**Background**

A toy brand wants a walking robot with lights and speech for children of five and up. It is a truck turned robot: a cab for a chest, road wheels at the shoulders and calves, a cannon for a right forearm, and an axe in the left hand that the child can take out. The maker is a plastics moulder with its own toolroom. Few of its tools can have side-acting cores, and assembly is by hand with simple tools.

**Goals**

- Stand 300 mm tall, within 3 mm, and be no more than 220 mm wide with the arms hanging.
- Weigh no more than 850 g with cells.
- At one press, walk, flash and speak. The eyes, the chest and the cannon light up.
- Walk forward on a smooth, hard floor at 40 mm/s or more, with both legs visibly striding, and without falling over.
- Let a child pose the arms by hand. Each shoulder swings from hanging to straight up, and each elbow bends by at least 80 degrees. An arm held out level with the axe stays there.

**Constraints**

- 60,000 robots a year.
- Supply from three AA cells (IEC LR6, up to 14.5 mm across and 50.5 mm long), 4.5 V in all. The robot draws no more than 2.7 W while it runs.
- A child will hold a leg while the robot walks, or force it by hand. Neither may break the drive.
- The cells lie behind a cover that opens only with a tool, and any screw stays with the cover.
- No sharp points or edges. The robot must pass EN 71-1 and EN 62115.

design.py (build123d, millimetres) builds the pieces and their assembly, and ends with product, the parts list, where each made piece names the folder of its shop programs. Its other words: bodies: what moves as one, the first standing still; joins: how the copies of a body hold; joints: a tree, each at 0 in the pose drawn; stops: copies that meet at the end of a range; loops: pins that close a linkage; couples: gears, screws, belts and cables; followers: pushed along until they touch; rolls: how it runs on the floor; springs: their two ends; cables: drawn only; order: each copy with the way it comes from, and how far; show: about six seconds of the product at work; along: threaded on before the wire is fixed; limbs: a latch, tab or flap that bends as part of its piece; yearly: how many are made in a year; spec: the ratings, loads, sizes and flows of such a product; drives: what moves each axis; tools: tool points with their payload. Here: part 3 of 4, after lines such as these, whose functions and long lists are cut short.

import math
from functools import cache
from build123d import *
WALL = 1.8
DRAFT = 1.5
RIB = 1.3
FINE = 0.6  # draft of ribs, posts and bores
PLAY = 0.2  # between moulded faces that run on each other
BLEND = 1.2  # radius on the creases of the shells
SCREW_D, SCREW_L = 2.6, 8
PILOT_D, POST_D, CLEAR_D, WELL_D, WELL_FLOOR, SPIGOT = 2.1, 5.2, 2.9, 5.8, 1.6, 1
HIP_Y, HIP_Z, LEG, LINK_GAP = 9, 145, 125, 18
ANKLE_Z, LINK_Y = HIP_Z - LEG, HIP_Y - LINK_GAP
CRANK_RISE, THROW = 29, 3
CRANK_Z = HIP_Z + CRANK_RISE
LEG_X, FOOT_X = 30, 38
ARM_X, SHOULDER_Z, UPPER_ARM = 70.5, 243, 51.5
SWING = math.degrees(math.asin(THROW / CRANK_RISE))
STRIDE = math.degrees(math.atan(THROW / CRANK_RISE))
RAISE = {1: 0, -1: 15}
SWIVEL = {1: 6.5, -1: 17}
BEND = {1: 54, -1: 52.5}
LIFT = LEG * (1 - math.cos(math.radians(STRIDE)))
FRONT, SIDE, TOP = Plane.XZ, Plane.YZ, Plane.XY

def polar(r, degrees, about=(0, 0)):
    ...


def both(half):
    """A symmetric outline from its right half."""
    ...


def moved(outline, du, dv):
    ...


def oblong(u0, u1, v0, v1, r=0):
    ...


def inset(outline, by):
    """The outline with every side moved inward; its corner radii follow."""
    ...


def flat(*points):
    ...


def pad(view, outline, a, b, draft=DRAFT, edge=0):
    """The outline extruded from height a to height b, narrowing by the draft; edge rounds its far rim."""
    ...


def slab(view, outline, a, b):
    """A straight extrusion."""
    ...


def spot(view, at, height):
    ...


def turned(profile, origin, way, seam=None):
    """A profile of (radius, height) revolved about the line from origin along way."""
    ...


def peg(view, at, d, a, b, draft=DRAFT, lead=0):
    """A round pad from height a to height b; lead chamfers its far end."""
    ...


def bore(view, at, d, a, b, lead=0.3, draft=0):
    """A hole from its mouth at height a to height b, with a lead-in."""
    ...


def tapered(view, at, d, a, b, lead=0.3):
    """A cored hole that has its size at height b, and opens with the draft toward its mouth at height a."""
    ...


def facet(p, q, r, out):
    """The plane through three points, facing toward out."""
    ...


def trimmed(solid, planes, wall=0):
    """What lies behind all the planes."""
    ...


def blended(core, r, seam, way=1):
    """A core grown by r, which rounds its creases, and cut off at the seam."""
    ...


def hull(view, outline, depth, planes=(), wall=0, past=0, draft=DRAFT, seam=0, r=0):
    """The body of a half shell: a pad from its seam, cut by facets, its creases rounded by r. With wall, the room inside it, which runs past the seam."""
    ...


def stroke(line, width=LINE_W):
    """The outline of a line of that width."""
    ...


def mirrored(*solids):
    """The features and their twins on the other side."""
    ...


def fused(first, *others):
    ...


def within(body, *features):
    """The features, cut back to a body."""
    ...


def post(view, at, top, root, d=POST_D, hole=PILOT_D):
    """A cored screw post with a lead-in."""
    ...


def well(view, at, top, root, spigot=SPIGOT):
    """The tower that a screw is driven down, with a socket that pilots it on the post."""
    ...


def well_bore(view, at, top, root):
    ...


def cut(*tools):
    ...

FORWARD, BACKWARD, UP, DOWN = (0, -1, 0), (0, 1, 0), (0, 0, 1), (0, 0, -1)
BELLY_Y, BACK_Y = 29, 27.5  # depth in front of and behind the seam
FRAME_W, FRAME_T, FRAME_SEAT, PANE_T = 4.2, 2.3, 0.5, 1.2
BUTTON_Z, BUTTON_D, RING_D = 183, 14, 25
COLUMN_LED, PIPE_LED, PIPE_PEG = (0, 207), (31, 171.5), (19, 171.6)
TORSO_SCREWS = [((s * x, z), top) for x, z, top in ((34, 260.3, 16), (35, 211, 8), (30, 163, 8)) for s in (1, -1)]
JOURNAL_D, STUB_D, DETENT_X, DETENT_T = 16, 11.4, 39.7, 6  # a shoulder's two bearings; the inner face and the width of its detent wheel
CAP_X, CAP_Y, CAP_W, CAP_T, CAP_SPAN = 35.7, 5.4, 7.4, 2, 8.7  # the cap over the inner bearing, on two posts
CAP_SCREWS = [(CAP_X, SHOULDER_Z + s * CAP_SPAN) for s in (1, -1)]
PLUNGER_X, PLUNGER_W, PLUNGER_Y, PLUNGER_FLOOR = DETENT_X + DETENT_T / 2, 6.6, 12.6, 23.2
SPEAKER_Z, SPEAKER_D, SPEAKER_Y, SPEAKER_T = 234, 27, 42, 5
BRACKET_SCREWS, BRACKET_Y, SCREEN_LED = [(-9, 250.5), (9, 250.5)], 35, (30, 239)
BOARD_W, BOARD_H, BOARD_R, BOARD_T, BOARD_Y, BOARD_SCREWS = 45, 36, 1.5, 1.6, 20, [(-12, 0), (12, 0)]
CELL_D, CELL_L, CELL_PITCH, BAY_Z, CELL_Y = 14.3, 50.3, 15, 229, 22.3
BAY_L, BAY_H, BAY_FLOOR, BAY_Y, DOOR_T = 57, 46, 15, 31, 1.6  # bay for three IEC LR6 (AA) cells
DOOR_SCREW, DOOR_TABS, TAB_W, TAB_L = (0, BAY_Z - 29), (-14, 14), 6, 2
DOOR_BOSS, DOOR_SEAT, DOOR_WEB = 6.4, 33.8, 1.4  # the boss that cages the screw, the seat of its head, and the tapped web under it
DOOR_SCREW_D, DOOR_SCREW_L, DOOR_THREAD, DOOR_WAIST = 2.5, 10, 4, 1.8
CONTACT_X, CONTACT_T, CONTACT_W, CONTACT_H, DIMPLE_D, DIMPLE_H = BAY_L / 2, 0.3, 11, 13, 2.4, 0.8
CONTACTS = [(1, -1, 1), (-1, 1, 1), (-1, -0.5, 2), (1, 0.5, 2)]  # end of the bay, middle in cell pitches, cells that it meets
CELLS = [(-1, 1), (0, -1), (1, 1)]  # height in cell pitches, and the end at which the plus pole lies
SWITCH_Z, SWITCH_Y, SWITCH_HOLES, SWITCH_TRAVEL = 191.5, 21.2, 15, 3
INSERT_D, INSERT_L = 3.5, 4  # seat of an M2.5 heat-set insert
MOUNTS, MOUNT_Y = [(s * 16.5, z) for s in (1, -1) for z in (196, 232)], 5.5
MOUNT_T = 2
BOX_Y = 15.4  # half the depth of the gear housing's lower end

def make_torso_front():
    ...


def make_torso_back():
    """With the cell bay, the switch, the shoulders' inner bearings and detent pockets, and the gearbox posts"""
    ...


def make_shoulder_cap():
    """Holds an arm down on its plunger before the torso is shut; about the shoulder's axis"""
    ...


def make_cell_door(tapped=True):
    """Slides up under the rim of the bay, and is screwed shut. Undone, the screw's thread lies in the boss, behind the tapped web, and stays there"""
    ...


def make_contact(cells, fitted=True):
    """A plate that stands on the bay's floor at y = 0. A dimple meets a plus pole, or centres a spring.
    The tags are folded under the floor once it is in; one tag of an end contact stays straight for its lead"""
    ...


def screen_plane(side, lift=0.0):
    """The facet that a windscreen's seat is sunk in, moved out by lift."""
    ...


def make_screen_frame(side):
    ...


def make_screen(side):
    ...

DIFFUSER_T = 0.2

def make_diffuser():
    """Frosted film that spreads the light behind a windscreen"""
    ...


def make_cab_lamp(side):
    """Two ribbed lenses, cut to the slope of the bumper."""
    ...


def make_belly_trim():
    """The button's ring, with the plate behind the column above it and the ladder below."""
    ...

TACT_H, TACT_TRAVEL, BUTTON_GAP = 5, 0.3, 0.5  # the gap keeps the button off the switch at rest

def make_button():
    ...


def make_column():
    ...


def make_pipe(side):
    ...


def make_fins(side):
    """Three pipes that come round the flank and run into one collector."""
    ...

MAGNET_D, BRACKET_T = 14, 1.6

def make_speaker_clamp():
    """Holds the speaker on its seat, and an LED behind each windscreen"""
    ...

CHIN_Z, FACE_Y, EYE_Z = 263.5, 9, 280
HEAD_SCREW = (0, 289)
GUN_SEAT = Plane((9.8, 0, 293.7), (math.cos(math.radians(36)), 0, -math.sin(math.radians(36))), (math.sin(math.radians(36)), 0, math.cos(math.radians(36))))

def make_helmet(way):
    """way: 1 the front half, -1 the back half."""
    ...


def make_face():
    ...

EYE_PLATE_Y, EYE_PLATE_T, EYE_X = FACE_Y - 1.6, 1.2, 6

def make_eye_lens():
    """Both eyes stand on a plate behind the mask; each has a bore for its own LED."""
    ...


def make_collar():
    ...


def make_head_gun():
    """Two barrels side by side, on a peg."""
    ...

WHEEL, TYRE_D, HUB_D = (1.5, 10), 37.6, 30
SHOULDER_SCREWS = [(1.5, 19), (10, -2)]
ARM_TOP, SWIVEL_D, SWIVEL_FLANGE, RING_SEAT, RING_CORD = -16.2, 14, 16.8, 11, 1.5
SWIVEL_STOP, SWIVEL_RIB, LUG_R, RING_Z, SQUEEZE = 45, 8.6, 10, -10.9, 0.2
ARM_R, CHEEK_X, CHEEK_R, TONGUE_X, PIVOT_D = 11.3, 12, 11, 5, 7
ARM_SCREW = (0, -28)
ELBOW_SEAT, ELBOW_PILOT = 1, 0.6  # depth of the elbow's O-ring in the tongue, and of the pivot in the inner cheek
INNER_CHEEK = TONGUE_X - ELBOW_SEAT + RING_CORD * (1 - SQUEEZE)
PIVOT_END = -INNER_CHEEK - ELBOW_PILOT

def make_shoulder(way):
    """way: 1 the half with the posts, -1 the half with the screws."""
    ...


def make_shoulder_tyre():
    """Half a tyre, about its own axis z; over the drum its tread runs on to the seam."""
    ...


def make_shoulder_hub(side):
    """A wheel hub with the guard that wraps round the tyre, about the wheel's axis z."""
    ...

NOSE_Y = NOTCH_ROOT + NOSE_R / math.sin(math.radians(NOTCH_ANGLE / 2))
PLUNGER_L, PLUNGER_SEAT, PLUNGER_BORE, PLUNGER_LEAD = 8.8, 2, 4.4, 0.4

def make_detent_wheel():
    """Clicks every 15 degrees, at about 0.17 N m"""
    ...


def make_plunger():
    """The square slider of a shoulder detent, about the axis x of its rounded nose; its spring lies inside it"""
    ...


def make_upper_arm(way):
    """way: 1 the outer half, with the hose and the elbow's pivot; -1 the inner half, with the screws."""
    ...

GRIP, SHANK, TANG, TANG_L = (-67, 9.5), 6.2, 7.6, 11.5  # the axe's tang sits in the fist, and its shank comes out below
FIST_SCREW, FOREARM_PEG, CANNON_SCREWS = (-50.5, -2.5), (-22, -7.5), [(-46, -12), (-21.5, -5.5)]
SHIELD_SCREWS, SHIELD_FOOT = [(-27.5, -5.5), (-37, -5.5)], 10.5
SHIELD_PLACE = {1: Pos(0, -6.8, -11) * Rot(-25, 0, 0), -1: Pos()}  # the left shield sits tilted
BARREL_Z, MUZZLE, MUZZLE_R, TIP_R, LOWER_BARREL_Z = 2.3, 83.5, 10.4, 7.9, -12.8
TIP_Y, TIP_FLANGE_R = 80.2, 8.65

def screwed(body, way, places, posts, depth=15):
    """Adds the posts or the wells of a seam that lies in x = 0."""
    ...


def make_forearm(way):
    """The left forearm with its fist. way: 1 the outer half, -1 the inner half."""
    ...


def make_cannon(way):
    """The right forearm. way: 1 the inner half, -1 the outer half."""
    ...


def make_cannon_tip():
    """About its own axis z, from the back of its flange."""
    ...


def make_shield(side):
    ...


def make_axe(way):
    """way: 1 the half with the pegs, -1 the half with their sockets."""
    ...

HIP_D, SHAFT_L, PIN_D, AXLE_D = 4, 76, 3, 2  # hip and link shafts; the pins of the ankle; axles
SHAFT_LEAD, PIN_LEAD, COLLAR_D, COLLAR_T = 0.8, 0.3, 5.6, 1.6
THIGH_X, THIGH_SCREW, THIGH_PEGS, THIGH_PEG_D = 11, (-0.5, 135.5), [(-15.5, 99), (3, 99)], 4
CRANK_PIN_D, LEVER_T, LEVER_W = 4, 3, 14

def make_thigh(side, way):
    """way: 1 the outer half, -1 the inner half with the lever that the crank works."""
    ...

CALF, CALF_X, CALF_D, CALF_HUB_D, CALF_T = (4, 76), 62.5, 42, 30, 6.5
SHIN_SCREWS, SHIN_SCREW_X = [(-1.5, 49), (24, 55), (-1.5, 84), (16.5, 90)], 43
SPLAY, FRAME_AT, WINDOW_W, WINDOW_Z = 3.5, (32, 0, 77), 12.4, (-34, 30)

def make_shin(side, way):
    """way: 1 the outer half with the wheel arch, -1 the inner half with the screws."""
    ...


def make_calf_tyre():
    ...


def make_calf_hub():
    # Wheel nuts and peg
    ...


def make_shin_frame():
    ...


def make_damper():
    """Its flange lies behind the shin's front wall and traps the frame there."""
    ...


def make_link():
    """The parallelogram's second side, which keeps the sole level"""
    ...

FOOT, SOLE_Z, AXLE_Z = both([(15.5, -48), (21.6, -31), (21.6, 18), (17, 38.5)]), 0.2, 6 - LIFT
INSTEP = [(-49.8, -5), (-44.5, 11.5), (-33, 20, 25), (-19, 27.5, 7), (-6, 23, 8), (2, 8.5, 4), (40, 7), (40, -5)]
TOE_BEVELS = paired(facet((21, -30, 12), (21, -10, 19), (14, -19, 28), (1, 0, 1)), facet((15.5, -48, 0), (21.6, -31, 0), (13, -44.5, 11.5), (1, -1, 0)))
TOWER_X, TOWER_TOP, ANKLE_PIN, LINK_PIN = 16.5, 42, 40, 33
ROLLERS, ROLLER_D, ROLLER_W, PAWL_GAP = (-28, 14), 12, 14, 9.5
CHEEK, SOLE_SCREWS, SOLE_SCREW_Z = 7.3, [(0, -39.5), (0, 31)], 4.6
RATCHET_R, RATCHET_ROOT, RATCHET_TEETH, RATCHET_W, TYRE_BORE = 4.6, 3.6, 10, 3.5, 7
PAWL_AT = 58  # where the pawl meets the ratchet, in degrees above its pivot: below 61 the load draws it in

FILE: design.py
PAWL_NOSE = [polar(r, PAWL_AT - 3, (-PAWL_GAP, 0)) for r in (RATCHET_ROOT + 0.1, RATCHET_R + 1.6)]
PAWL_LIFT = 15  # to its stop: a tooth lifts it 7 degrees, and it would topple at 47


def foot_body(wall=0.0):
    def carved(plan, profile, draft, planes=()):
        if wall > BLEND - 0.3:
            return hull(TOP, plan, 46, planes, wall, draft=draft, seam=SOLE_Z) & slab(SIDE, inset(profile, wall), -30, 30)
        core = hull(TOP, plan, 46, planes, BLEND, 3, draft, SOLE_Z) & slab(SIDE, inset(profile, BLEND), -30, 30)
        return blended(core.solid(), BLEND - wall, TOP.offset(SOLE_Z - bool(wall)))

    def barrel(r):
        angle = math.asin(18 / r)
        corner = ANKLE_Z + r * math.tan(angle / 2)
        return [(HIP_Y - r - 0.5, -5), (HIP_Y - r, corner, r), (HIP_Y - r + (TOWER_TOP - corner) * math.tan(angle), TOWER_TOP), (6, TOWER_TOP), (17.5, 24, 6), (18.5, -5)]
    toe = carved(FOOT, INSTEP, 4, TOE_BEVELS)
    strip = carved(both([(6.2, -49.5), (9.4, -12)]), moved(INSTEP, -0.8, 0.9), 4)
    tower = carved(oblong(-TOWER_X - 0.5, TOWER_X + 0.5, -40, 21), barrel(31), DRAFT)
    drum = carved(oblong(-9.4, 9.4, -40, -1), barrel(36), DRAFT)
    heel = carved(oblong(-14, 14, 10, 37.5), [(8, -5), (8, 17), (33, 16.5, 3), (39, 9), (39, -5)], 4)
    return fused(toe, strip, tower, drum, heel)


def saddles():
    """Where the roller axles and the pawls' pins lie, half in the foot and half in the sole."""
    return [peg(SIDE, (y + dy, AXLE_Z), AXLE_D + 0.2, -10.3, 10.3, 0) for y in ROLLERS for dy in (0, PAWL_GAP)]


def pawl_stops():
    """A rib over each pawl's nose, which keeps it from falling over when the toy is laid down."""
    _, y, z = Vector(0, *PAWL_NOSE[1]).rotate(Axis.X, -PAWL_LIFT)
    return [pad(TOP, oblong(ROLLER_W / 2 - RATCHET_W, CHEEK + 0.5, at + PAWL_GAP + y - 1, at + PAWL_GAP + y + 1), AXLE_Z + z, 44, -0.5) for at in ROLLERS]


def pin_cores():
    """The holes of the two ankle pins."""
    return [peg(SIDE, (y, ANKLE_Z), d, 0, 60, 0) for y, d in ((HIP_Y, PIN_D + 0.2), (LINK_Y, PIN_D - 0.04))]


@cache
def make_foot(bored=True):
    with BuildPart() as part:
        add(foot_body())
        plate = slab(SIDE, [(-33, 0), (-31, 15), (-18, 18.5), (-10, 8), (2, 10.5), (17, 1.5), (17, 0)], 0, 25) & pad(TOP, oblong(17, 23.6, -33, 17.5), SOLE_Z, 20, 4)
        add(mirrored(plate))
        skin = foot_body(0.7)
        cut(pad(TOP, both([(0, -37), (5.2, -34.5), (5.6, -28.5)]), 10, 30, -DRAFT).cut(skin), *[pad(TOP, oblong(-4.6, 4.6, y, y + 0.9), 8, 30, -DRAFT).cut(skin) for y in (-43.4, -41.2, -39)])
        cut(foot_body(WALL))
        # Cheeks for the axles and pins, the pawls' stops, screw posts and the link's slot
        cheek = pad(TOP, oblong(CHEEK, CHEEK + RIB, -38, 36), AXLE_Z, 44, -0.5)
        add(within(foot_body(1.1), *mirrored(cheek), *pawl_stops(), *[post(TOP, at, SOLE_SCREW_Z, 17) for at in SOLE_SCREWS]))
        cut(*saddles(), pad(TOP, oblong(-CHEEK + 0.1, CHEEK - 0.1, LINK_Y - 5.4, LINK_Y + 5.4), 32, 44, -DRAFT))
        if bored:
            cut(*mirrored(*pin_cores()))
    return part.part


@cache
def make_sole():
    """Closes the foot, and carries the rollers and pawls"""
    toe_cap = facet((0, *INSTEP[0]), (5, *INSTEP[0]), (0, *INSTEP[1]), FORWARD)
    with BuildPart() as part:
        add(trimmed(pad(TOP, inset(FOOT, WALL + 0.25), SOLE_Z, SOLE_Z + WALL, 4), [*TOE_BEVELS, toe_cap], WALL + 0.25))
        for y in ROLLERS:
            add(mirrored(pad(TOP, oblong(CHEEK, 11.6, y - 3.5, y + PAWL_GAP + 3), SOLE_Z + 1, AXLE_Z)))
            add(mirrored(pad(TOP, oblong(10.3, 11.5, y - 2.5, y + 2.5), AXLE_Z - 0.2, AXLE_Z + 1.2)))
            cut(pad(TOP, oblong(-CHEEK + 0.1, CHEEK - 0.1, y - 5.8, y + 5.8), SOLE_Z - 0.1, SOLE_Z + WALL + 0.1, 0))
        add([well(TOP, at, SOLE_SCREW_Z, SOLE_Z + 0.5) for at in SOLE_SCREWS])
        cut(*saddles(), *[well_bore(TOP, at, SOLE_SCREW_Z, 0) for at in SOLE_SCREWS])
    return part.part


@cache
def make_roller():
    """Hub and ratchet, about their axis x"""
    x, step = ROLLER_W / 2, 360 / RATCHET_TEETH
    teeth = [polar(r, PAWL_AT + k * step + a) for k in range(RATCHET_TEETH) for r, a in ((RATCHET_ROOT, 0), (RATCHET_R, 0), (RATCHET_R, 4))]
    with BuildPart() as part:
        add(pad(SIDE, teeth, x - RATCHET_W, x, FINE))
        add(peg(SIDE, (0, 0), TYRE_BORE + 0.2, x - RATCHET_W, -x, FINE, 0.4))
        cut(*[tapered(SIDE, (0, 0), AXLE_D + 0.2, end, 0) for end in (x, -x)])
    return part.part


@cache
def make_roller_tyre():
    """A ribbed, grippy tyre"""
    x = ROLLER_W / 2
    with BuildPart() as part:
        add(peg(SIDE, (0, 0), ROLLER_D, x - RATCHET_W - 0.3, 0.6 - x, 0))
        cut(peg(SIDE, (0, 0), TYRE_BORE - 0.3, x, -x, 0), *[peg(SIDE, polar(ROLLER_D / 2 + 0.1, a), 1.1, x, -x, 0) for a in range(0, 360, 20)])
    return part.part


@cache
def make_pawl():
    """Lies on the ratchet by its own weight; about its pivot x"""
    x = ROLLER_W / 2
    with BuildPart() as part:
        add(slab(SIDE, [*PAWL_NOSE, (-3, 4.8, 2), (1, 0.9), (0, -1.2), (-3.9, 3, 2)], x - RATCHET_W + 0.3, x - 0.5))
        for end in (x, -x):
            add([peg(SIDE, (0, 0), 3.2, x - RATCHET_W + 0.3, end, FINE), peg(SIDE, (0, 0), AXLE_D, end * 0.9, math.copysign(9.6, end), 0, 0.3)])
    return part.part


# ---------------------------------------------------------------- Gearbox
# Module 0.5. Motor 10:24 crown, 10:30, 10:30, 10:45, together 97.2:1. Gears are built about their own axis z, which lies along x.

MODULE, PINION, CROWN_TEETH, WHEEL_TEETH, OUTPUT_TEETH, SHIFT, BACKLASH = 0.5, 10, 24, 30, 45, 0.3, 0.12
LEAN = 115  # the train climbs from the crank at this angle
CRANK_AT = (HIP_Y, CRANK_Z)
THIRD_AT = polar(MODULE * (PINION + OUTPUT_TEETH) / 2, LEAN, CRANK_AT)
SECOND_AT = polar(MODULE * (PINION + WHEEL_TEETH) / 2, LEAN, THIRD_AT)
CROWN_AT = polar(MODULE * (PINION + WHEEL_TEETH) / 2, 90, SECOND_AT)
MOTOR_Y, MOTOR_Z, MOTOR_L, MOTOR_SHAFT = CROWN_AT[0], CROWN_AT[1] + 13.5, 25, 9
FACE, PINION_FACE, THRUST = 3, 3.5, 0.3
GATE_WELL, GATE_WELL_D, WHEEL_CORE = (4.7, 0), 2.2, 1.3  # a compound gear's gate lies sunk in its cored ring, off the faces that run
CROWN_X, SECOND_X, THIRD_X, OUTPUT_X = -4.8, -1.3, 2.2, 6.1  # the -x face of each wheel
BOX_X, BOX_WALL, BEARING_X, CRANK_X = 10.4, 1.6, 15, 18.3
CRANKSHAFT_D, CRANKSHAFT_FLAT, CRANKSHAFT_L, CRANKSHAFT_LEAD, CRANK_HUB, CRANK_IN = 4, 1.4, 34, 0.5, 7, 11
# 16 radial teeth, 30 degrees at their middle, and 12 to 14.5 N of spring: greased, the clutch starts to lift at 0.065 N m and jumps at 0.077; dry, at 0.11
CLUTCH_R, CLUTCH_FACE, CLUTCH_TEETH, CLUTCH_H, CLUTCH_RAMP, CLUTCH_T = 7.4, 2.8, 16, 0.6, 30, 1.6
CLUTCH_D, CLUTCH_HUB, CLUTCH_NOSE = 18, 6.8, 3.9
OUTPUT_WEB, OUTPUT_HUB = 1.75, 3.5
CLUTCH_X = OUTPUT_X + OUTPUT_WEB + CLUTCH_H + 0.05
MOTOR_D, MOTOR_FLATS, MOTOR_BOSS = 20.1, 15.1, 6.15  # a size 130 can
SEAT_X, SEAT_L = LEG_X - THIGH_X - 0.3, 4.5  # where the hip and link shafts are gripped
GEAR_AXLE = 22
BOX = [(-BOX_Y, HIP_Z - 6.5, 6), (BOX_Y, HIP_Z - 6.5, 6), (BOX_Y, 158), (23.2, 166, 8), (23.2, 181, 8), (11.5, 192), (11.5, MOTOR_Z + MOTOR_L + 2, 1.8), (-13.6, MOTOR_Z + MOTOR_L + 2, 1.8),
       (-13.6, 222), (-18.2, 217, 4), (-18.2, 208, 4), (-13.6, 203)]
BOX_SCREWS = [(0, 153), (-6, 166), (-11, 212)]
HOOD, HOOD_X = [(-3.8, 169.5), (-3.8, 186.3), (16, 186.3)], 28.3  # the guard between the leads and the crank and lever


def gear_teeth(count, shift, a, b):
    """A spur gear from z = a to b, with 20 degree involute flanks and a tooth on +x."""
    pitch, pressure = MODULE * count / 2, math.radians(20)
    base, tip, root = pitch * math.cos(pressure), pitch + MODULE * (1 + shift), pitch - MODULE * (1.25 - shift)
    tip -= 0.05 * (shift > 0)
    involute = lambda r: math.tan(t := math.acos(min(base / r, 1))) - t
    thickness = MODULE * (math.pi / 2 + 2 * shift * math.tan(pressure)) - BACKLASH / 2
    half = lambda r: math.degrees(thickness / (2 * pitch) + involute(pitch) - involute(r))
    start, edges = max(base, root), []
    flank = [start, (start + tip) / 2 - 0.05, tip]
    for k in range(count):
        mid = 360 * k / count
        rising, falling = [[polar(r, mid + s * half(r)) for r in flank] for s in (-1, 1)]
        edges += [Edge.make_three_point_arc(*rising), Edge.make_line(rising[-1], falling[-1]), Edge.make_three_point_arc(*falling[::-1])]
        feet = [polar(root, mid + half(start)), polar(root, mid + 360 / count - half(start))]
        edges.append(Edge.make_line(*feet))
        if root < base:
            edges += [Edge.make_line(falling[0], feet[0]), Edge.make_line(feet[1], polar(start, mid + 360 / count - half(start)))]
    return Solid.extrude(Face(Wire(edges)).moved(Location((0, 0, a))), (0, 0, b - a))


def clutch_teeth(z, way, start):
    """Face teeth whose flanks run out along radii, so that they bear over their whole width."""
    crest, run = 1.25, math.degrees(1 / math.tan(math.radians(CLUTCH_RAMP)) / CLUTCH_R)
    section = lambda x: Wire.make_polygon([(x, x * math.tan(math.radians(a)), z + way * h) for a, h in both([(crest + (CLUTCH_H + 0.05) * run, -0.05), (crest, CLUTCH_H)])])
    tooth = Solid.make_loft([section(CLUTCH_R + s * CLUTCH_FACE / 2) for s in (-1, 1)], ruled=True)
    return [tooth.rotate(Axis.Z, start + 360 * k / CLUTCH_TEETH) for k in range(CLUTCH_TEETH)]


def keyed_hole(play, a, b):
    """A hole for the crankshaft, from its mouth at z = a to b, with a lead-in; the flat faces +y."""
    r, flat_y, way = (CRANKSHAFT_D + play) / 2, CRANKSHAFT_FLAT + play / 2, math.copysign(1, b - a)
    key = [(flat_y + 0.7, a - way * 0.3), (flat_y, a + way * 0.4), (flat_y, b + way), (r + 1, b + way), (r + 1, a - way * 0.3)]
    return bore(TOP, (0, 0), 2 * r, a, b, 0.4).cut(slab(SIDE, key, -4, 4))


@cache
def make_pinion():
    with BuildPart() as part:
        add(gear_teeth(PINION, 0.1, 0, 4))
        cut(bore(TOP, (0, 0), AXLE_D - 0.04, 4, -1, 0.15))
    return part.part


@cache
def make_crown_gear():
    pitch, disc = MODULE * CROWN_TEETH / 2, 1.5
    tips = -MODULE * PINION / 2 - CROWN_X + MODULE * 0.8
    flanks = lambda r, w: flat(*[(r, y, z) for y, z in ((-w - 0.33, disc - 0.1), (w + 0.33, disc - 0.1), (w, tips), (-w, tips))])
    tooth = Solid.make_loft([flanks(pitch - 0.2, 0.15).outer_wire(), flanks(pitch + 1, 0.1).outer_wire()], ruled=True)
    with BuildPart() as part:
        add([peg(TOP, (0, 0), 2 * pitch + 2.4, 0, disc, 0), peg(TOP, (0, 0), 5, 0, -THRUST, 0)])
        add([tooth.rotate(Axis.Z, 360 * k / CROWN_TEETH) for k in range(CROWN_TEETH)])
        add(gear_teeth(PINION, SHIFT, disc, SECOND_X + FACE + THRUST - CROWN_X))
        cut(peg(TOP, (0, 0), AXLE_D + 0.12, -6, 8, 0))
    return part.part


@cache
def make_compound_gear():
    with BuildPart() as part:
        add([gear_teeth(WHEEL_TEETH, -SHIFT, 0, FACE), gear_teeth(PINION, SHIFT, FACE, FACE + PINION_FACE + THRUST)])
        add(peg(TOP, (0, 0), 7, 0, -THRUST, 0))
        cut(turned([(4, -0.1), (5.5, -0.1), (5.4, WHEEL_CORE), (4.1, WHEEL_CORE)], (0, 0, 0), (0, 0, 1)), peg(TOP, (0, 0), AXLE_D + 0.12, -1, 8, 0))
        cut(peg(TOP, GATE_WELL, GATE_WELL_D, -0.1, WHEEL_CORE))
    return part.part


@cache
def make_output_gear():
    """Loose on the crankshaft. The spring presses it onto the clutch, and it slides back when a leg is held, with no key to drag on."""
    floor = CLUTCH_X - CLUTCH_NOSE - 0.2 - OUTPUT_X
    with BuildPart() as part:
        add([gear_teeth(OUTPUT_TEETH, -SHIFT, 0, FACE), peg(TOP, (0, 0), CLUTCH_HUB + 3.2, 0, -OUTPUT_HUB)])
        cut(peg(TOP, (0, 0), CLUTCH_D + 0.6, OUTPUT_WEB, FACE + 1, -DRAFT), tapered(TOP, (0, 0), CLUTCH_HUB + PLAY, OUTPUT_WEB, floor))
        add(clutch_teeth(OUTPUT_WEB, 1, 0))
        cut(bore(TOP, (0, 0), CRANKSHAFT_D + 0.15, -OUTPUT_HUB, 0))
    return part.part


@cache
def make_clutch():
    """Pressed on the crankshaft and keyed by its flat, with its back against the left crank."""
    with BuildPart() as part:
        add([peg(TOP, (0, 0), CLUTCH_D, CLUTCH_T, 0), *clutch_teeth(0, -1, 180 / CLUTCH_TEETH)])
        add([peg(TOP, (0, 0), CLUTCH_HUB, 0, CRANK_IN - CLUTCH_X), peg(TOP, (0, 0), CLUTCH_HUB, 0, -CLUTCH_NOSE, FINE, 0.3)])
        cut(keyed_hole(-0.06, -CLUTCH_NOSE, CRANK_IN))
    return part.part


@cache
def make_crank():
    """Its hub is the crankshaft's journal; z runs outward from the robot's middle. The flat is square to the throw, so the two cranks go on only half a turn apart."""
    disc, r = BEARING_X + 0.3, CRANK_PIN_D / 2
    with BuildPart() as part:
        add([peg(TOP, (0, 0), CRANK_HUB + 0.05, disc, CRANK_IN, 0.5, 0.3), peg(TOP, (0, 0), 12, disc, CRANK_X)])
        add(turned([(0, 0), (r + 0.7, 0), (r + 0.03, 0.7, 1), (r - 0.02, 4.3), (r - 0.5, 4.8), (0, 4.8)], (THROW, 0, CRANK_X), UP))
        cut(keyed_hole(-0.08, CRANK_IN, CRANKSHAFT_L / 2))
    return part.part


@cache
def make_crankshaft():
    """Round, with one flat from end to end."""
    with BuildPart() as part:
        Cylinder(CRANKSHAFT_D / 2, CRANKSHAFT_L)
        chamfer(part.edges().filter_by(GeomType.CIRCLE), CRANKSHAFT_LEAD)
        split(bisect_by=FRONT.offset(-CRANKSHAFT_FLAT), keep=Keep.TOP)
    return part.part


@cache
def make_rod(d, length, lead, collar=False):
    """A chamfered steel shaft or pin; it is knurled where it sits in plastic. A collar stops it in the seam of the gear housing."""
    with BuildPart() as part:
        Cylinder(d / 2, length)
        chamfer(part.edges().filter_by(GeomType.CIRCLE), lead)
        if collar:
            Cylinder(COLLAR_D / 2, COLLAR_T)
    return part.part

@cache
def make_gear_housing(way):
    """way: 1 the left half with the screws, -1 the right half with the posts."""
    outer, inner, end = way * (BOX_X + BOX_WALL), way * BOX_X, way * SEAT_X
    stops = (SECOND_X + FACE + THRUST + 0.2, *[x + FACE + PINION_FACE + THRUST + 0.2 for x in (SECOND_X, THIRD_X)]) if way > 0 else [x - THRUST - 0.2 for x in (CROWN_X, SECOND_X, SECOND_X)]
    axles, hips = (CROWN_AT, SECOND_AT, THIRD_AT), [(HIP_Y, HIP_Z), (LINK_Y, HIP_Z)]
    with BuildPart() as part:
        add(hull(SIDE, BOX, outer, draft=1))
        add([peg(SIDE, CRANK_AT, CRANK_HUB + 3.4, inner, way * BEARING_X), *[peg(SIDE, at, HIP_D + 4.6, inner, end) for at in hips]])
        add([pad(SIDE, oblong(LINK_Y, HIP_Y, HIP_Z - 0.9, HIP_Z + 0.9), inner, end - way * 0.5), pad(SIDE, stroke(HOOD, 1.5), inner, way * HOOD_X, FINE)])
        add([peg(SIDE, at, 5.4, inner, outer + way * 0.8) for at in axles])
        for x, z in MOUNTS[:2]:
            ear = oblong(MOUNT_Y - MOUNT_T, MOUNT_Y, z - 4, z + 4)
            add(pad(SIDE, ear, inner, way * (x + 3), 0.5).cut(slab(FRONT, oblong(way * (x - CLEAR_D / 2), way * (x + 6), z - CLEAR_D / 2, z + CLEAR_D / 2, 1.4), 0, -8)))
        cut(hull(SIDE, BOX, outer, wall=BOX_WALL, draft=1))
        add([peg(SIDE, at, 4.4, x, inner + way * 0.5, -FINE) for at, x in zip(axles, stops)] + [peg(SIDE, at, COLLAR_D + 1.1, way * COLLAR_T / 2, inner + way * 0.5, -FINE) for at in hips])
        # The motor's cradle: a floor with a seat for its nose, and two ribs that hug its can
        add([pad(SIDE, oblong(-13, 10.5, z - RIB, z), 0, inner + way * 0.5, -0.5) for z in (MOTOR_Z - 0.05, MOTOR_Z + 6, MOTOR_Z + 20)])
        can = peg(TOP, (0, MOTOR_Y), MOTOR_D + 0.1, MOTOR_Z + 0.2, MOTOR_Z + MOTOR_L + 0.1, 0) & slab(TOP, oblong(-MOTOR_FLATS / 2, MOTOR_FLATS / 2, -20, 20), MOTOR_Z, MOTOR_Z + 30)
        cut(can, peg(TOP, (0, MOTOR_Y), MOTOR_BOSS + 0.1, MOTOR_Z - 3, MOTOR_Z + 0.19, 0), peg(TOP, (0, MOTOR_Y), 14, MOTOR_Z + MOTOR_L, MOTOR_Z + MOTOR_L + 3, 0))
        screwed(hull(SIDE, BOX, outer, wall=0.5, past=2), way, BOX_SCREWS, way < 0, 11)
        cut(*[tapered(SIDE, at, AXLE_D + 0.04, x, way * (GEAR_AXLE / 2 + 0.2)) for at, x in zip(axles, stops)], tapered(SIDE, CRANK_AT, CRANK_HUB + 0.25, way * BEARING_X, way * 10))
        collar, seat, r = COLLAR_T / 2, SEAT_X - SEAT_L, HIP_D / 2
        way_in = [(0, collar - 0.2), (r + 0.7, collar - 0.2), (r + 0.22, collar + 0.3), (r + 0.08, seat - 0.3), (r - 0.02, seat), (r - 0.02, SEAT_X + 1), (0, SEAT_X + 1)]
        cut(*[turned(way_in, (0, *at), (way, 0, 0)) for at in hips])
    return part.part


# ---------------------------------------------------------------- Board, springs and bought parts

CLUTCH_SPRING = {"wire": 0.8, "outer": 6.4, "active_coils": 6, "free_length": 16.8, "fitted_length": CRANK_IN + OUTPUT_X - OUTPUT_HUB}
DETENT_SPRING = {"wire": 0.6, "outer": 4, "active_coils": 7, "free_length": 11, "fitted_length": PLUNGER_FLOOR - NOSE_Y - PLUNGER_SEAT}
# 6 N on a cell, 4 N on the shortest; pressed solid, it still springs back
PLUS_X = CONTACT_X - CONTACT_T - DIMPLE_H
CELL_SPRING = {"wire": 0.5, "outer": 5.2, "active_coils": 4, "free_length": 9.3, "fitted_length": PLUS_X - CELL_L + CONTACT_X - CONTACT_T}
ROLLER_AXLE, LED_LEGS, SWITCH_BODY, SWITCH_PINS = 20, 4, 5, 2.5
# JST series: pitch, length beyond the outer ways, width, height of the socket, and height with its plug
SERIES = {"PH": (2, 1.95, 4.5, 6, 8), "XH": (2.5, 2.45, 5.75, 7, 9.8)}
# Each unit has a plug of its own: series, ways, side of the board, and height above the board's middle
CONNECTOR_X = 18.5
PLUGS = {"left": ("PH", 6, 1, -9.5), "motor": ("PH", 3, 1, 3), "supply": ("XH", 2, 1, 12.5),
         "right": ("PH", 6, -1, -9.5), "eyes": ("PH", 4, -1, 4), "cannon": ("PH", 2, -1, 13.5)}


@cache
def make_board():
    """Timer, sound chip and motor switch"""
    with BuildPart() as part:
        with BuildSketch():
            RectangleRounded(BOARD_W, BOARD_H, BOARD_R)
            with Locations(*BOARD_SCREWS):
                Circle(CLEAR_D / 2, mode=Mode.SUBTRACT)
        extrude(amount=BOARD_T)
    return part.part


def coil(spring):
    with BuildPart() as part:
        with BuildSketch():
            Circle(spring["outer"] / 2)
            Circle(spring["outer"] / 2 - spring["wire"], mode=Mode.SUBTRACT)
        extrude(amount=spring["fitted_length"])
    return part.part


@cache
def make_clutch_spring():
    return coil(CLUTCH_SPRING)


@cache
def make_detent_spring():
    return coil(DETENT_SPRING)


@cache
def make_cell_spring():
    return coil(CELL_SPRING)


def round_part(profile, *recesses):
    with BuildPart() as part:
        add(turned(profile, (0, 0, 0), UP))
        if recesses:
            cut(*recesses)
    return part.part


def cross_recess(d, top):
    return [slab(TOP, oblong(-a, a, -b, b), top - 0.45 * d, top + 1) for a, b in ((0.5 * d, 0.12 * d), (0.12 * d, 0.5 * d))]


@cache
def make_tapping_screw(d=SCREW_D, length=SCREW_L):
    head, top = 0.95 * d, 0.83 * d
    return round_part([(0, -length), (0.1 * d, -length), (d / 2, 0.8 * d - length), (d / 2, 0), (head, 0), (head, 0.48 * d), (0.63 * d, top), (0, top)], *cross_recess(d, top))


@cache
def make_door_screw():
    """A captive pan head screw after DIN 7964: only its tip is threaded."""
    r, waist, tip = DOOR_SCREW_D / 2, DOOR_WAIST / 2, -DOOR_SCREW_L
    return round_part([(0, tip), (r - 0.3, tip), (r, tip + 0.3), (r, tip + DOOR_THREAD), (waist, tip + DOOR_THREAD + 0.3), (waist, 0), (2.5, 0), (2.5, 0.94), (1.45, 2.1), (0, 2.1)],
                      *cross_recess(DOOR_SCREW_D, 2.1))


@cache
def make_door_insert():
    return round_part([(1.25, -INSERT_L), (INSERT_D / 2, -INSERT_L), (INSERT_D / 2, 0), (1.25, 0)])


@cache
def make_dowel(d, length):
    return round_part([(0, 0), (0.4 * d, 0), (d / 2, 0.1 * d), (d / 2, length - 0.1 * d), (0.4 * d, length), (0, length)])


@cache
def make_o_ring(inside):
    with BuildPart() as part:
        Torus((inside + RING_CORD) / 2, RING_CORD / 2)
    return part.part


@cache
def make_cell():
    r = CELL_D / 2
    return round_part([(0, 0), (r - 0.4, 0), (r, 0.5), (r, 48.6), (r - 0.4, 49.1), (2.55, 49.1), (2.55, CELL_L), (0, CELL_L)])


@cache
def make_led():
    with BuildPart() as part:
        add(turned([(0, 0), (1.9, 0), (1.9, 1), (1.5, 1), (1.5, 5.16, 1.45), (0, 5.16)], (0, 0, 0), UP))
        add([slab(TOP, oblong(x - 0.25, x + 0.25, -0.25, 0.25), -LED_LEGS, 0) for x in (-1.25, 1.25)])
    return part.part


@cache
def make_motor():
    """A size 130 can with its end cap and two tags; the shaft points to +z."""
    with BuildPart() as part:
        with BuildSketch():
            Circle(MOTOR_D / 2)
            Rectangle(MOTOR_FLATS, 2 * MOTOR_D, mode=Mode.INTERSECT)
        extrude(amount=-MOTOR_L)
        add([peg(TOP, (0, 0), MOTOR_BOSS, 0, 1.6, 0), peg(TOP, (0, 0), MOTOR_BOSS, -MOTOR_L, -MOTOR_L - 2, 0)])
        add([slab(TOP, oblong(-1, 1, y - 0.2, y + 0.2), -MOTOR_L, -MOTOR_L - 4) for y in (-4.5, 4.5)])
        cut(peg(TOP, (0, 0), AXLE_D + 0.04, 2, -MOTOR_L + 1, 0))
    return part.part


@cache
def make_motor_shaft():
    return round_part([(0, 1.2 - MOTOR_L), (AXLE_D / 2, 1.2 - MOTOR_L), (AXLE_D / 2, MOTOR_SHAFT - 0.2), (0.8, MOTOR_SHAFT), (0, MOTOR_SHAFT)])


@cache
def make_capacitor():
    """A ceramic disc whose two leads lie against the motor's tags."""
    with BuildPart() as part:
        add(turned([(0, -1), (2.5, -1, 0.9), (2.5, 1, 0.9), (0, 1)], (0, 0, 5), (1, 0, 0)))
        add([slab(SIDE, stroke([(s * 4.05, -1.5), (s * 4.05, 1), (s * 1, 4.5)], 0.5), -0.25, 0.25) for s in (1, -1)])
    return part.part


@cache
def make_speaker():
    """It sounds toward -z."""
    r = SPEAKER_D / 2
    with BuildPart() as part:
        add(turned([(0, 1.2), (4, 1.4), (r - 2, 0.5), (r - 2, 0), (r, 0), (r, 2), (MAGNET_D / 2 + 1, 2.8), (MAGNET_D / 2, 2.8), (MAGNET_D / 2, SPEAKER_T), (0, SPEAKER_T)], (0, 0, 0), UP))
        add([slab(TOP, oblong(x - 1, x + 1, -12.5, -10.5), 1.9, 3) for x in (-2.5, 2.5)])
    return part.part


@cache
def make_slide_switch():
    """A slide switch with its flange on z = 0 and its knob toward -z."""
    with BuildPart() as part:
        add([slab(TOP, oblong(-9.8, 9.8, -2.9, 2.9, 1), 0, 0.5), slab(TOP, oblong(-5.2, 5.2, -2.9, 2.9), 0, SWITCH_BODY)])
        add([slab(TOP, oblong(x - 0.2, x + 0.2, -0.8, 0.8), SWITCH_BODY, SWITCH_BODY + SWITCH_PINS) for x in (-3, 0, 3)])
        cut(slab(TOP, oblong(-1.5 - SWITCH_TRAVEL / 2, 1.5 + SWITCH_TRAVEL / 2, -1.55, 1.55), -1, 1), slab(TOP, oblong(-4.5, 4.5, -2.1, 2.1), 0.5, 3.1))
        cut(*[peg(TOP, (s * SWITCH_HOLES / 2, 0), 2.4, -1, 1, 0) for s in (1, -1)])
    return part.part


@cache
def make_switch_knob():
    with BuildPart() as part:
        add([slab(TOP, oblong(-1.5, 1.5, -1.5, 1.5), 1, -8), slab(TOP, oblong(-2.9, 2.9, -2.05, 2.05), 0.55, 3.05)])
    return part.part


@cache
def make_tact_switch():
    with BuildPart() as part:
        add([slab(TOP, oblong(-3, 3, -3, 3), 0, 3.5), *[slab(TOP, oblong(-4.5, 4.5, y - 0.35, y + 0.35), 0, 0.3) for y in (-2.25, 2.25)]])
        cut(peg(TOP, (0, 0), 3.6, 4, 2, 0), peg(TOP, (0, 0), 4.6, 3, 2 - TACT_TRAVEL, 0))
    return part.part


@cache
def make_connector(series, ways):
    """A JST plug in its upright, keyed socket; the ways run along y."""
    pitch, end, width, socket_h, plug_h = SERIES[series]
    half, w = (ways - 1) * pitch / 2 + end, width / 2
    with BuildPart() as part:
        add([slab(TOP, oblong(-w, w, -half, half), 0, socket_h), slab(TOP, oblong(0.55 - w, w, -half + 0.1, half - 0.1), socket_h, plug_h)])
        cut(slab(TOP, oblong(-w - 0.1, 0.55 - w, -half + 2.2, half - 2.2), 2, socket_h))
    return part.part


@cache
def make_tact_stem():
    return round_part([(0, 2), (2.25, 2), (2.25, 3), (1.75, 3), (1.75, TACT_H), (0, TACT_H)])


# ---------------------------------------------------------------- Places

SIDES = (1, -1)  # left, right


def pointing(at, way, x_dir=None):
    return (Plane(at, x_dir, way) if x_dir else Plane(at, z_dir=way)).location


def driven(view, at, top, way, grip=WELL_FLOOR):
    """The place of a screw that is driven through grip into a post's top."""
    return pointing(spot(view, at, top + way * grip), view.z_dir * way)


def on_axle(x, at, phase=0):
    return Pos(x, *at) * SIDE.location * Rot(0, 0, phase)


def about_face(side):
    return Rot(0, 0, 90 - 90 * side)


def meshing(at, teeth, mate_at, mate_teeth, mate_phase):
    """The turn of a gear that puts its gaps on its mate's teeth."""
    line = math.degrees(math.atan2(at[1] - mate_at[1], at[0] - mate_at[0]))
    return line + 180 + (180 + (line - mate_phase) * mate_teeth) / teeth


def swung(side, y):
    return Pos(0, y, HIP_Z) * Rot(-side * STRIDE, 0, 0) * Pos(0, -y, -HIP_Z)


def leg(side):
    return swung(side, HIP_Y)


def foot(side):
    return Pos(side * FOOT_X, -side * LEG * math.sin(math.radians(STRIDE)), LIFT)


def knee(side):
    return leg(side) * Pos(side * FRAME_AT[0], *FRAME_AT[1:]) * Rot(0, -side * SPLAY, 0)


def calf(side):
    return leg(side) * Pos(side * CALF_X, *CALF) * about_face(side) * SIDE.location


def shoulder(side):
    return Pos(side * ARM_X, 0, SHOULDER_Z) * Rot(-RAISE[side], 0, 0)


def wheel(side, way):
    return shoulder(side) * about_face(side) * Pos(WHEEL[0], 0, WHEEL[1]) * about_face(way) * FRONT.location


def upper(side):
    return shoulder(side) * Rot(0, 0, SWIVEL[side])


def forearm(side):
    return upper(side) * Pos(0, 0, -UPPER_ARM) * Rot(90 - BEND[side], 0, 0)


def plug(name):
    _, _, side, z = PLUGS[name]
    return pointing((side * CONNECTOR_X, BOARD_T - BOARD_Y, BUTTON_Z + z), BACKWARD, (side, 0, 0))


def contact(end, middle):
    return pointing((end * CONTACT_X, BAY_FLOOR, BAY_Z + middle * CELL_PITCH), (-end, 0, 0), (0, 0, end))


THIRD_PHASE = meshing(THIRD_AT, PINION, CRANK_AT, OUTPUT_TEETH, 0)
SECOND_PHASE = meshing(SECOND_AT, PINION, THIRD_AT, WHEEL_TEETH, THIRD_PHASE)
CROWN_PHASE = meshing(CROWN_AT, PINION, SECOND_AT, WHEEL_TEETH, SECOND_PHASE)
PINION_PHASE = 180 / PINION + (CROWN_PHASE - 90) * CROWN_TEETH / PINION
MOTOR_PLACE = Pos(0, MOTOR_Y, MOTOR_Z) * Rot(180, 0, 0)
BOARD_PLACE = Pos(0, BOARD_T - BOARD_Y, BUTTON_Z) * FRONT.location
SWITCH_PLACE = Pos(0, SWITCH_Y, SWITCH_Z) * FRONT.location
SPEAKER_PLACE = pointing((0, -SPEAKER_Y, SPEAKER_Z), BACKWARD, (-1, 0, 0))
AXE_PLACE = forearm(1) * Pos(0, *GRIP)
EYE_LEDS = [pointing((s * EYE_X, EYE_PLATE_T + 1 - EYE_PLATE_Y, EYE_Z), FORWARD, (1, 0, 0)) for s in SIDES]
SCREEN_LEDS = [pointing((s * SCREEN_LED[0], BRACKET_T + 1 - BRACKET_Y, SCREEN_LED[1]), FORWARD, (1, 0, 0)) for s in SIDES]
BELLY_LEDS = [pointing((s * x, WALL + 1 - BELLY_Y, z), FORWARD, (1, 0, 0)) for s, (x, z) in ((1, COLUMN_LED), (1, PIPE_LED), (-1, PIPE_LED))]
CANNON_LED = forearm(-1) * pointing((0, -77.5, BARREL_Z), FORWARD, (1, 0, 0))

if __name__ == "__main__":
    screw = make_tapping_screw()
    assembly = Compound(children=[
        Pos() * make_torso_front(),  # Torso front-1
        Pos() * make_torso_back(),  # Torso back-1
        *[driven(FRONT, at, top, -1) * screw for at, top in TORSO_SCREWS],  # Torso screw
        screen_plane(1, -FRAME_SEAT).location * make_screen_frame(1),  # Left screen frame-1
        screen_plane(-1, -FRAME_SEAT).location * make_screen_frame(-1),  # Right screen frame-1
        screen_plane(1, -FRAME_SEAT).location * make_screen(1),  # Left screen-1
        screen_plane(-1, -FRAME_SEAT).location * make_screen(-1),  # Right screen-1
        *[screen_plane(s, -WALL - DIFFUSER_T / 2).location * Rot(0, 90 - 90 * s, 0) * make_diffuser() for s in SIDES],  # Diffuser
        Pos() * make_cab_lamp(1),  # Left cab lamp-1
        Pos() * make_cab_lamp(-1),  # Right cab lamp-1
        Pos() * make_belly_trim(),  # Belly trim-1
        Pos(0, -BELLY_Y, BUTTON_Z) * FRONT.location * make_button(),  # Button-1
        Pos() * make_column(),  # Column-1
        Pos() * make_pipe(1),  # Left pipe-1
        Pos() * make_pipe(-1),  # Right pipe-1
        Pos() * make_fins(1),  # Left fins-1
        Pos() * make_fins(-1),  # Right fins-1
        SPEAKER_PLACE * make_speaker(),  # Speaker-1
        Pos() * make_speaker_clamp(),  # Speaker clamp-1
        *[driven(FRONT, at, BRACKET_Y, -1, BRACKET_T) * screw for at in BRACKET_SCREWS],  # Clamp screw
        *[place * make_led() for place in EYE_LEDS],  # Eye LED
        *[place * make_led() for place in SCREEN_LEDS],  # Screen LED
        *[place * make_led() for place in BELLY_LEDS],  # Belly LED
        CANNON_LED * make_led(),  # Cannon LED-1
        BOARD_PLACE * make_board(),  # Board-1
        *[driven(FRONT, (x, BUTTON_Z + z), BOARD_Y, -1, BOARD_T) * screw for x, z in BOARD_SCREWS],  # Board screw
        BOARD_PLACE * Pos(0, 0, BOARD_T) * make_tact_switch(),  # Start switch-1
        BOARD_PLACE * Pos(0, 0, BOARD_T) * make_tact_stem(),  # Start switch stem-1
        *[plug(name) * make_connector(*PLUGS[name][:2]) for name in ("left", "right")],  # Connector
        plug("supply") * make_connector(*PLUGS["supply"][:2]),  # Supply connector-1
        plug("motor") * make_connector(*PLUGS["motor"][:2]),  # Motor connector-1
        plug("eyes") * make_connector(*PLUGS["eyes"][:2]),  # Eye connector-1
        plug("cannon") * make_connector(*PLUGS["cannon"][:2]),  # Cannon connector-1
        SWITCH_PLACE * make_slide_switch(),  # Power switch-1
        SWITCH_PLACE * Pos(SWITCH_TRAVEL / 2, 0, 0) * make_switch_knob(),  # Power switch knob-1
        *[driven(FRONT, (s * SWITCH_HOLES / 2, SWITCH_Z), -SWITCH_Y, 1, 0.5) * make_tapping_screw(2.2, 5) for s in SIDES],  # Switch screw
        *[contact(end, middle) * make_contact(1) for end, middle, _ in CONTACTS[:2]],  # End contact
        *[contact(end, middle) * make_contact(2) for end, middle, _ in CONTACTS[2:]],  # Bridge contact
        *[pointing((-s * (CONTACT_X - CONTACT_T), CELL_Y, BAY_Z + k * CELL_PITCH), (s, 0, 0)) * make_cell_spring() for k, s in CELLS],  # Cell spring
        *[pointing((s * (PLUS_X - CELL_L), CELL_Y, BAY_Z + k * CELL_PITCH), (s, 0, 0)) * make_cell() for k, s in CELLS],  # Cell
        Pos() * make_cell_door(),  # Cell door-1
        pointing(spot(FRONT, DOOR_SCREW, -DOOR_SEAT), BACKWARD) * make_door_screw(),  # Door screw-1
        pointing(spot(FRONT, DOOR_SCREW, -BACK_Y), BACKWARD) * make_door_insert(),  # Door insert-1

        Pos() * make_helmet(1),  # Helmet front-1
        Pos() * make_helmet(-1),  # Helmet back-1
        driven(FRONT, HEAD_SCREW, 0, -1) * screw,  # Helmet screw-1
        Pos() * make_face(),  # Face-1
        Pos() * make_eye_lens(),  # Eye lens-1
        Pos() * make_collar(),  # Collar-1
        GUN_SEAT.location * make_head_gun(),  # Head gun-1

        Pos() * make_gear_housing(1),  # Left gear housing-1
        Pos() * make_gear_housing(-1),  # Right gear housing-1
        *[driven(SIDE, at, 0, 1) * screw for at in BOX_SCREWS],  # Housing screw
        *[driven(FRONT, at, -MOUNT_Y, 1, MOUNT_T) * screw for at in MOUNTS],  # Mount screw
        MOTOR_PLACE * make_motor(),  # Motor-1
        MOTOR_PLACE * make_motor_shaft(),  # Motor shaft-1
        Pos(0, MOTOR_Y, MOTOR_Z + MOTOR_L + 3.7) * make_capacitor(),  # Motor capacitor-1
        Pos(0, MOTOR_Y, MOTOR_Z - 8.3) * Rot(0, 0, PINION_PHASE) * make_pinion(),  # Pinion-1
        on_axle(CROWN_X, CROWN_AT, CROWN_PHASE) * make_crown_gear(),  # Crown gear-1
        on_axle(SECOND_X, SECOND_AT, SECOND_PHASE) * make_compound_gear(),  # Compound gear-1
        on_axle(THIRD_X, THIRD_AT, THIRD_PHASE) * make_compound_gear(),  # Compound gear-2
        *[on_axle(-GEAR_AXLE / 2, at) * make_dowel(AXLE_D, GEAR_AXLE) for at in (CROWN_AT, SECOND_AT, THIRD_AT)],  # Gear axle
        on_axle(OUTPUT_X, CRANK_AT) * make_output_gear(),  # Output gear-1
        on_axle(CLUTCH_X, CRANK_AT) * make_clutch(),  # Clutch-1
        on_axle(-CRANK_IN, CRANK_AT) * make_clutch_spring(),  # Clutch spring-1
        on_axle(0, CRANK_AT) * make_crankshaft(),  # Crankshaft-1
        *[Pos(0, *CRANK_AT) * about_face(s) * SIDE.location * make_crank() for s in SIDES],  # Crank
        on_axle(0, (HIP_Y, HIP_Z)) * make_rod(HIP_D, SHAFT_L, SHAFT_LEAD, True),  # Hip shaft-1
        on_axle(0, (LINK_Y, HIP_Z)) * make_rod(HIP_D, SHAFT_L, SHAFT_LEAD, True),  # Link shaft-1

        leg(1) * make_thigh(1, 1),  # Left outer thigh-1
        leg(1) * make_thigh(1, -1),  # Left inner thigh-1
        leg(-1) * make_thigh(-1, 1),  # Right outer thigh-1
        leg(-1) * make_thigh(-1, -1),  # Right inner thigh-1
        *[leg(s) * driven(SIDE, THIGH_SCREW, s * LEG_X, -s) * screw for s in SIDES],  # Thigh screw
        leg(1) * make_shin(1, 1),  # Left outer shin-1
        leg(1) * make_shin(1, -1),  # Left inner shin-1
        leg(-1) * make_shin(-1, 1),  # Right outer shin-1
        leg(-1) * make_shin(-1, -1),  # Right inner shin-1
        *[leg(s) * driven(SIDE, at, s * SHIN_SCREW_X, -s) * screw for s in SIDES for at in SHIN_SCREWS],  # Shin screw
        *[knee(s) * make_shin_frame() for s in SIDES],  # Shin frame
        *[knee(s) * make_damper() for s in SIDES],  # Damper
        *[calf(s) * make_calf_tyre() for s in SIDES],  # Calf tyre
        *[calf(s) * make_calf_hub() for s in SIDES],  # Calf hub
        *[swung(s, LINK_Y) * Pos(0, LINK_Y, 0) * about_face(s) * Pos(0, -LINK_Y, 0) * make_link() for s in SIDES],  # Link
        *[foot(s) * make_foot() for s in SIDES],  # Foot
        *[foot(s) * make_sole() for s in SIDES],  # Sole
        *[foot(s) * driven(TOP, at, SOLE_SCREW_Z, -1) * screw for s in SIDES for at in SOLE_SCREWS],  # Sole screw
        *[foot(s) * on_axle(-ANKLE_PIN / 2, (HIP_Y, ANKLE_Z)) * make_dowel(PIN_D, ANKLE_PIN) for s in SIDES],  # Ankle pin
        *[foot(s) * pointing((0, LINK_Y, ANKLE_Z), (s, 0, 0)) * make_rod(PIN_D, LINK_PIN, PIN_LEAD) for s in SIDES],  # Link pin
        *[foot(s) * on_axle(-ROLLER_AXLE / 2, (y, AXLE_Z)) * make_dowel(AXLE_D, ROLLER_AXLE) for s in SIDES for y in ROLLERS],  # Roller axle
        *[foot(s) * Pos(0, y, AXLE_Z) * make_roller() for s in SIDES for y in ROLLERS],  # Roller
        *[foot(s) * Pos(0, y, AXLE_Z) * make_roller_tyre() for s in SIDES for y in ROLLERS],  # Roller tyre
        *[foot(s) * Pos(0, y + PAWL_GAP, AXLE_Z) * make_pawl() for s in SIDES for y in ROLLERS],  # Pawl

        *[shoulder(s) * about_face(s) * make_shoulder(1) for s in SIDES],  # Shoulder post half
        *[shoulder(s) * about_face(s) * make_shoulder(-1) for s in SIDES],  # Shoulder screw half
        *[shoulder(s) * about_face(s) * driven(FRONT, at, 0, -1) * screw for s in SIDES for at in SHOULDER_SCREWS],  # Shoulder screw
        *[wheel(s, way) * make_shoulder_tyre() for s in SIDES for way in SIDES],  # Shoulder tyre
        *[wheel(s, 1) * make_shoulder_hub(1) for s in SIDES],  # Left hub guard
        *[wheel(s, -1) * make_shoulder_hub(-1) for s in SIDES],  # Right hub guard
        *[Pos(s * (DETENT_X - ARM_X), 0, 0) * shoulder(s) * about_face(s) * SIDE.location * make_detent_wheel() for s in SIDES],  # Detent wheel
        *[pointing((s * PLUNGER_X, NOSE_Y, SHOULDER_Z), BACKWARD, (1, 0, 0)) * make_plunger() for s in SIDES],  # Plunger
        *[pointing((s * PLUNGER_X, NOSE_Y + PLUNGER_SEAT, SHOULDER_Z), BACKWARD) * make_detent_spring() for s in SIDES],  # Detent spring
        *[Pos(s * CAP_X, 0, SHOULDER_Z) * make_shoulder_cap() for s in SIDES],  # Shoulder cap
        *[driven(FRONT, (s * x, z), CAP_Y, 1, CAP_T) * screw for s in SIDES for x, z in CAP_SCREWS],  # Cap screw
        *[upper(s) * about_face(s) * make_upper_arm(1) for s in SIDES],  # Outer upper arm
        *[upper(s) * about_face(s) * make_upper_arm(-1) for s in SIDES],  # Inner upper arm
        *[upper(s) * Pos(0, 0, RING_Z + RING_CORD / 2) * make_o_ring(RING_SEAT) for s in SIDES],  # Swivel ring
        *[upper(s) * about_face(s) * on_axle((ELBOW_SEAT - TONGUE_X - INNER_CHEEK) / 2, (0, -UPPER_ARM)) * make_o_ring(PIVOT_D) for s in SIDES],  # Elbow ring
        *[upper(s) * about_face(s) * driven(SIDE, ARM_SCREW, 0, -1) * screw for s in SIDES],  # Arm screw
        *[upper(s) * about_face(s) * driven(SIDE, (0, -UPPER_ARM), PIVOT_END, -1) * screw for s in SIDES],  # Elbow screw
        forearm(1) * make_forearm(1),  # Outer forearm-1
        forearm(1) * make_forearm(-1),  # Inner forearm-1
        forearm(1) * driven(SIDE, FIST_SCREW, 0, -1) * screw,  # Forearm screw-1
        forearm(-1) * make_cannon(-1),  # Outer cannon-1
        forearm(-1) * make_cannon(1),  # Inner cannon-1
        *[forearm(-1) * driven(SIDE, at, 0, 1) * screw for at in CANNON_SCREWS],  # Cannon screw
        forearm(-1) * pointing((0, -TIP_Y, BARREL_Z), FORWARD) * make_cannon_tip(),  # Cannon tip-1
        forearm(1) * SHIELD_PLACE[1] * make_shield(1),  # Left shield-1
        forearm(-1) * make_shield(-1),  # Right shield-1
        *[forearm(s) * SHIELD_PLACE[s] * driven(SIDE, at, s * SHIELD_FOOT, -s) * screw for s in SIDES for at in SHIELD_SCREWS],  # Shield screw
        AXE_PLACE * make_axe(1),  # Axe peg half-1
        AXE_PLACE * make_axe(-1),  # Axe socket half-1
    ])


# ---------------------------------------------------------------- Product

BLUE, WHITE, PALE, SILVER, DARK, BLACK = "#1550c0 plastic", "#f0f0f0 plastic", "#cfcfcf plastic", "#a0a0a0 plastic", "#33393f plastic", "#1c1c1c plastic"
AMBER, AQUA, SKY, RED, YELLOW = *[f"{tint} translucent plastic" for tint in ("#ff7a1e", "#00b4d2", "#62c4f4", "#f0284b")], "#f5eb50 plastic"


def made(material, finish, *names, **more):
    return {name: {"folder": name.lower().replace(" ", "_"), "material": material, "finish": finish, **more} for name in names}


def bought(standard, *names, **more):
    return {name: {"bought": standard, **more} for name in names}


def numbered(name, *numbers):
    return [f"{name}-{n}" for n in numbers]


def point(place, x=0, y=0, z=0):
    return [round(c, 3) for c in (place * Pos(x, y, z)).position]


def direction(place, x=0, y=0, z=0):
    return [round(b - a, 5) for a, b in zip(place.position, (place * Pos(x, y, z)).position)]


def hinge(name, on, moves, at, axis=(1, 0, 0), **more):
    return {"name": name, "type": "hinge", "on": on, "moves": moves, "at": at, "axis": axis, **more}


def slide(name, on, at, axis, travel, **more):
    return {"name": name, "type": "slide", "on": on, "moves": name, "at": at, "axis": axis, "range": travel, **more}


def put(copies, way=None, travel=40):
    return {"put": [copies] if isinstance(copies, str) else copies, **({"from": way, "travel": travel} if way else {})}


def group(name, *steps):
    return {"group": name, "steps": list(steps)}


def leg_parts(side):
    """What one leg adds to the product."""
    n, hand = (1, "left") if side > 0 else (2, "right")
    Hand, out, across, pair = hand.title(), (side, 0, 0), (-side, 0, 0), (2 * n - 1, 2 * n)
    swing = sorted((side * (STRIDE - SWING), side * (STRIDE + SWING)))
    screws, wheels = numbered("Shin screw", *range(4 * n - 3, 4 * n + 1)), list(zip(pair, ROLLERS))
    pivots = {k: point(foot(side), 0, y + PAWL_GAP, AXLE_Z) for k, y in wheels}
    ankle, link_foot = point(foot(side), 0, HIP_Y, ANKLE_Z), point(foot(side), 0, LINK_Y, ANKLE_Z)
    return {
        "bodies": {f"{hand} leg": [*[f"{Hand} {half} {part}-1" for half in ("outer", "inner") for part in ("thigh", "shin")], *screws,
                                   *[f"{name}-{n}" for name in ("Thigh screw", "Shin frame", "Damper", "Calf tyre", "Calf hub", "Ankle pin")]],
                   f"{hand} link": [f"Link-{n}"],
                   f"{hand} foot": [f"Foot-{n}", f"Sole-{n}", f"Link pin-{n}", *numbered("Sole screw", *pair), *numbered("Roller axle", *pair)],
                   **{f"roller {k}": [f"Roller-{k}", f"Roller tyre-{k}"] for k in pair}, **{f"pawl {k}": [f"Pawl-{k}"] for k in pair}},
        "joins": [[f"Damper-{n}", f"Shin frame-{n}", "glue"], [f"Calf hub-{n}", f"{Hand} outer shin-1", "glue"], [f"Link pin-{n}", f"Foot-{n}", "press"],
                  *[[f"Roller tyre-{k}", f"Roller-{k}", "press"] for k in pair]],
        "joints": [hinge(f"{hand} hip", "torso", f"{hand} leg", [side * LEG_X, HIP_Y, HIP_Z], range=swing),
                   hinge(f"{hand} link", "torso", f"{hand} link", [side * LEG_X, LINK_Y, HIP_Z], range=swing),
                   hinge(f"{hand} ankle", f"{hand} leg", f"{hand} foot", ankle, (-1, 0, 0), range=swing),
                   *[hinge(f"roller {k}", f"{hand} foot", f"roller {k}", point(foot(side), 0, y, AXLE_Z)) for k, y in wheels],
                   *[hinge(f"pawl {k}", f"{hand} foot", f"pawl {k}", pivots[k], (-1, 0, 0), range=[0, PAWL_LIFT]) for k in pair]],
        "stops": [*[{"joint": f"{hand} hip", "at": a, "between": [f"{Hand} inner thigh-1", f"Link-{n}"]} for a in swing],
                  *[{"joint": f"pawl {k}", "at": PAWL_LIFT, "between": [f"Pawl-{k}", f"Foot-{n}"]} for k in pair]],
        "loops": [{"type": "slot", "between": [f"{hand} leg", "crankshaft"], "at": [side * (CRANK_X + 2), HIP_Y + side * THROW, CRANK_Z], "axis": (1, 0, 0), "along": direction(leg(side), z=1)},
                  {"between": [f"{hand} link", f"{hand} foot"], "at": link_foot, "axis": (1, 0, 0)}],
        "followers": [{"joint": f"pawl {k}", "between": [f"Pawl-{k}", f"Roller-{k}"], "toward": -1} for k in pair],
        "order": [*[group(f"roller {k}", put(f"Roller-{k}"), put(f"Roller tyre-{k}", (-1, 0, 0)), put(f"Roller axle-{k}", (1, 0, 0))) for k in pair],
                  group(f"{hand} foot", put(f"Sole-{n}"), *[put(f"@roller {k}", UP) for k in pair],
                        *[{**put(f"Pawl-{k}", UP), "turn": {"at": pivots[k], "axis": (-1, 0, 0), "angle": PAWL_LIFT}} for k in pair], put(f"Foot-{n}", UP),
                        put(numbered("Sole screw", *pair), DOWN), put(f"Link-{n}", UP), put(f"Link pin-{n}", out, 50), put(f"Ankle pin-{n}", out, 50)),
                  group(f"{hand} knee", put(f"Shin frame-{n}"), put(f"Damper-{n}", direction(leg(side), y=1))),
                  group(f"{hand} leg", put(f"{Hand} inner shin-1"), put(f"{Hand} inner thigh-1", out), put(f"@{hand} foot", out, 60), put(f"{Hand} outer thigh-1", out),
                        put(f"Thigh screw-{n}", across), put(f"@{hand} knee", out, 60), put(f"{Hand} outer shin-1", out), put(screws, across),
                        put(f"Calf tyre-{n}", out), put(f"Calf hub-{n}", out))],
    }
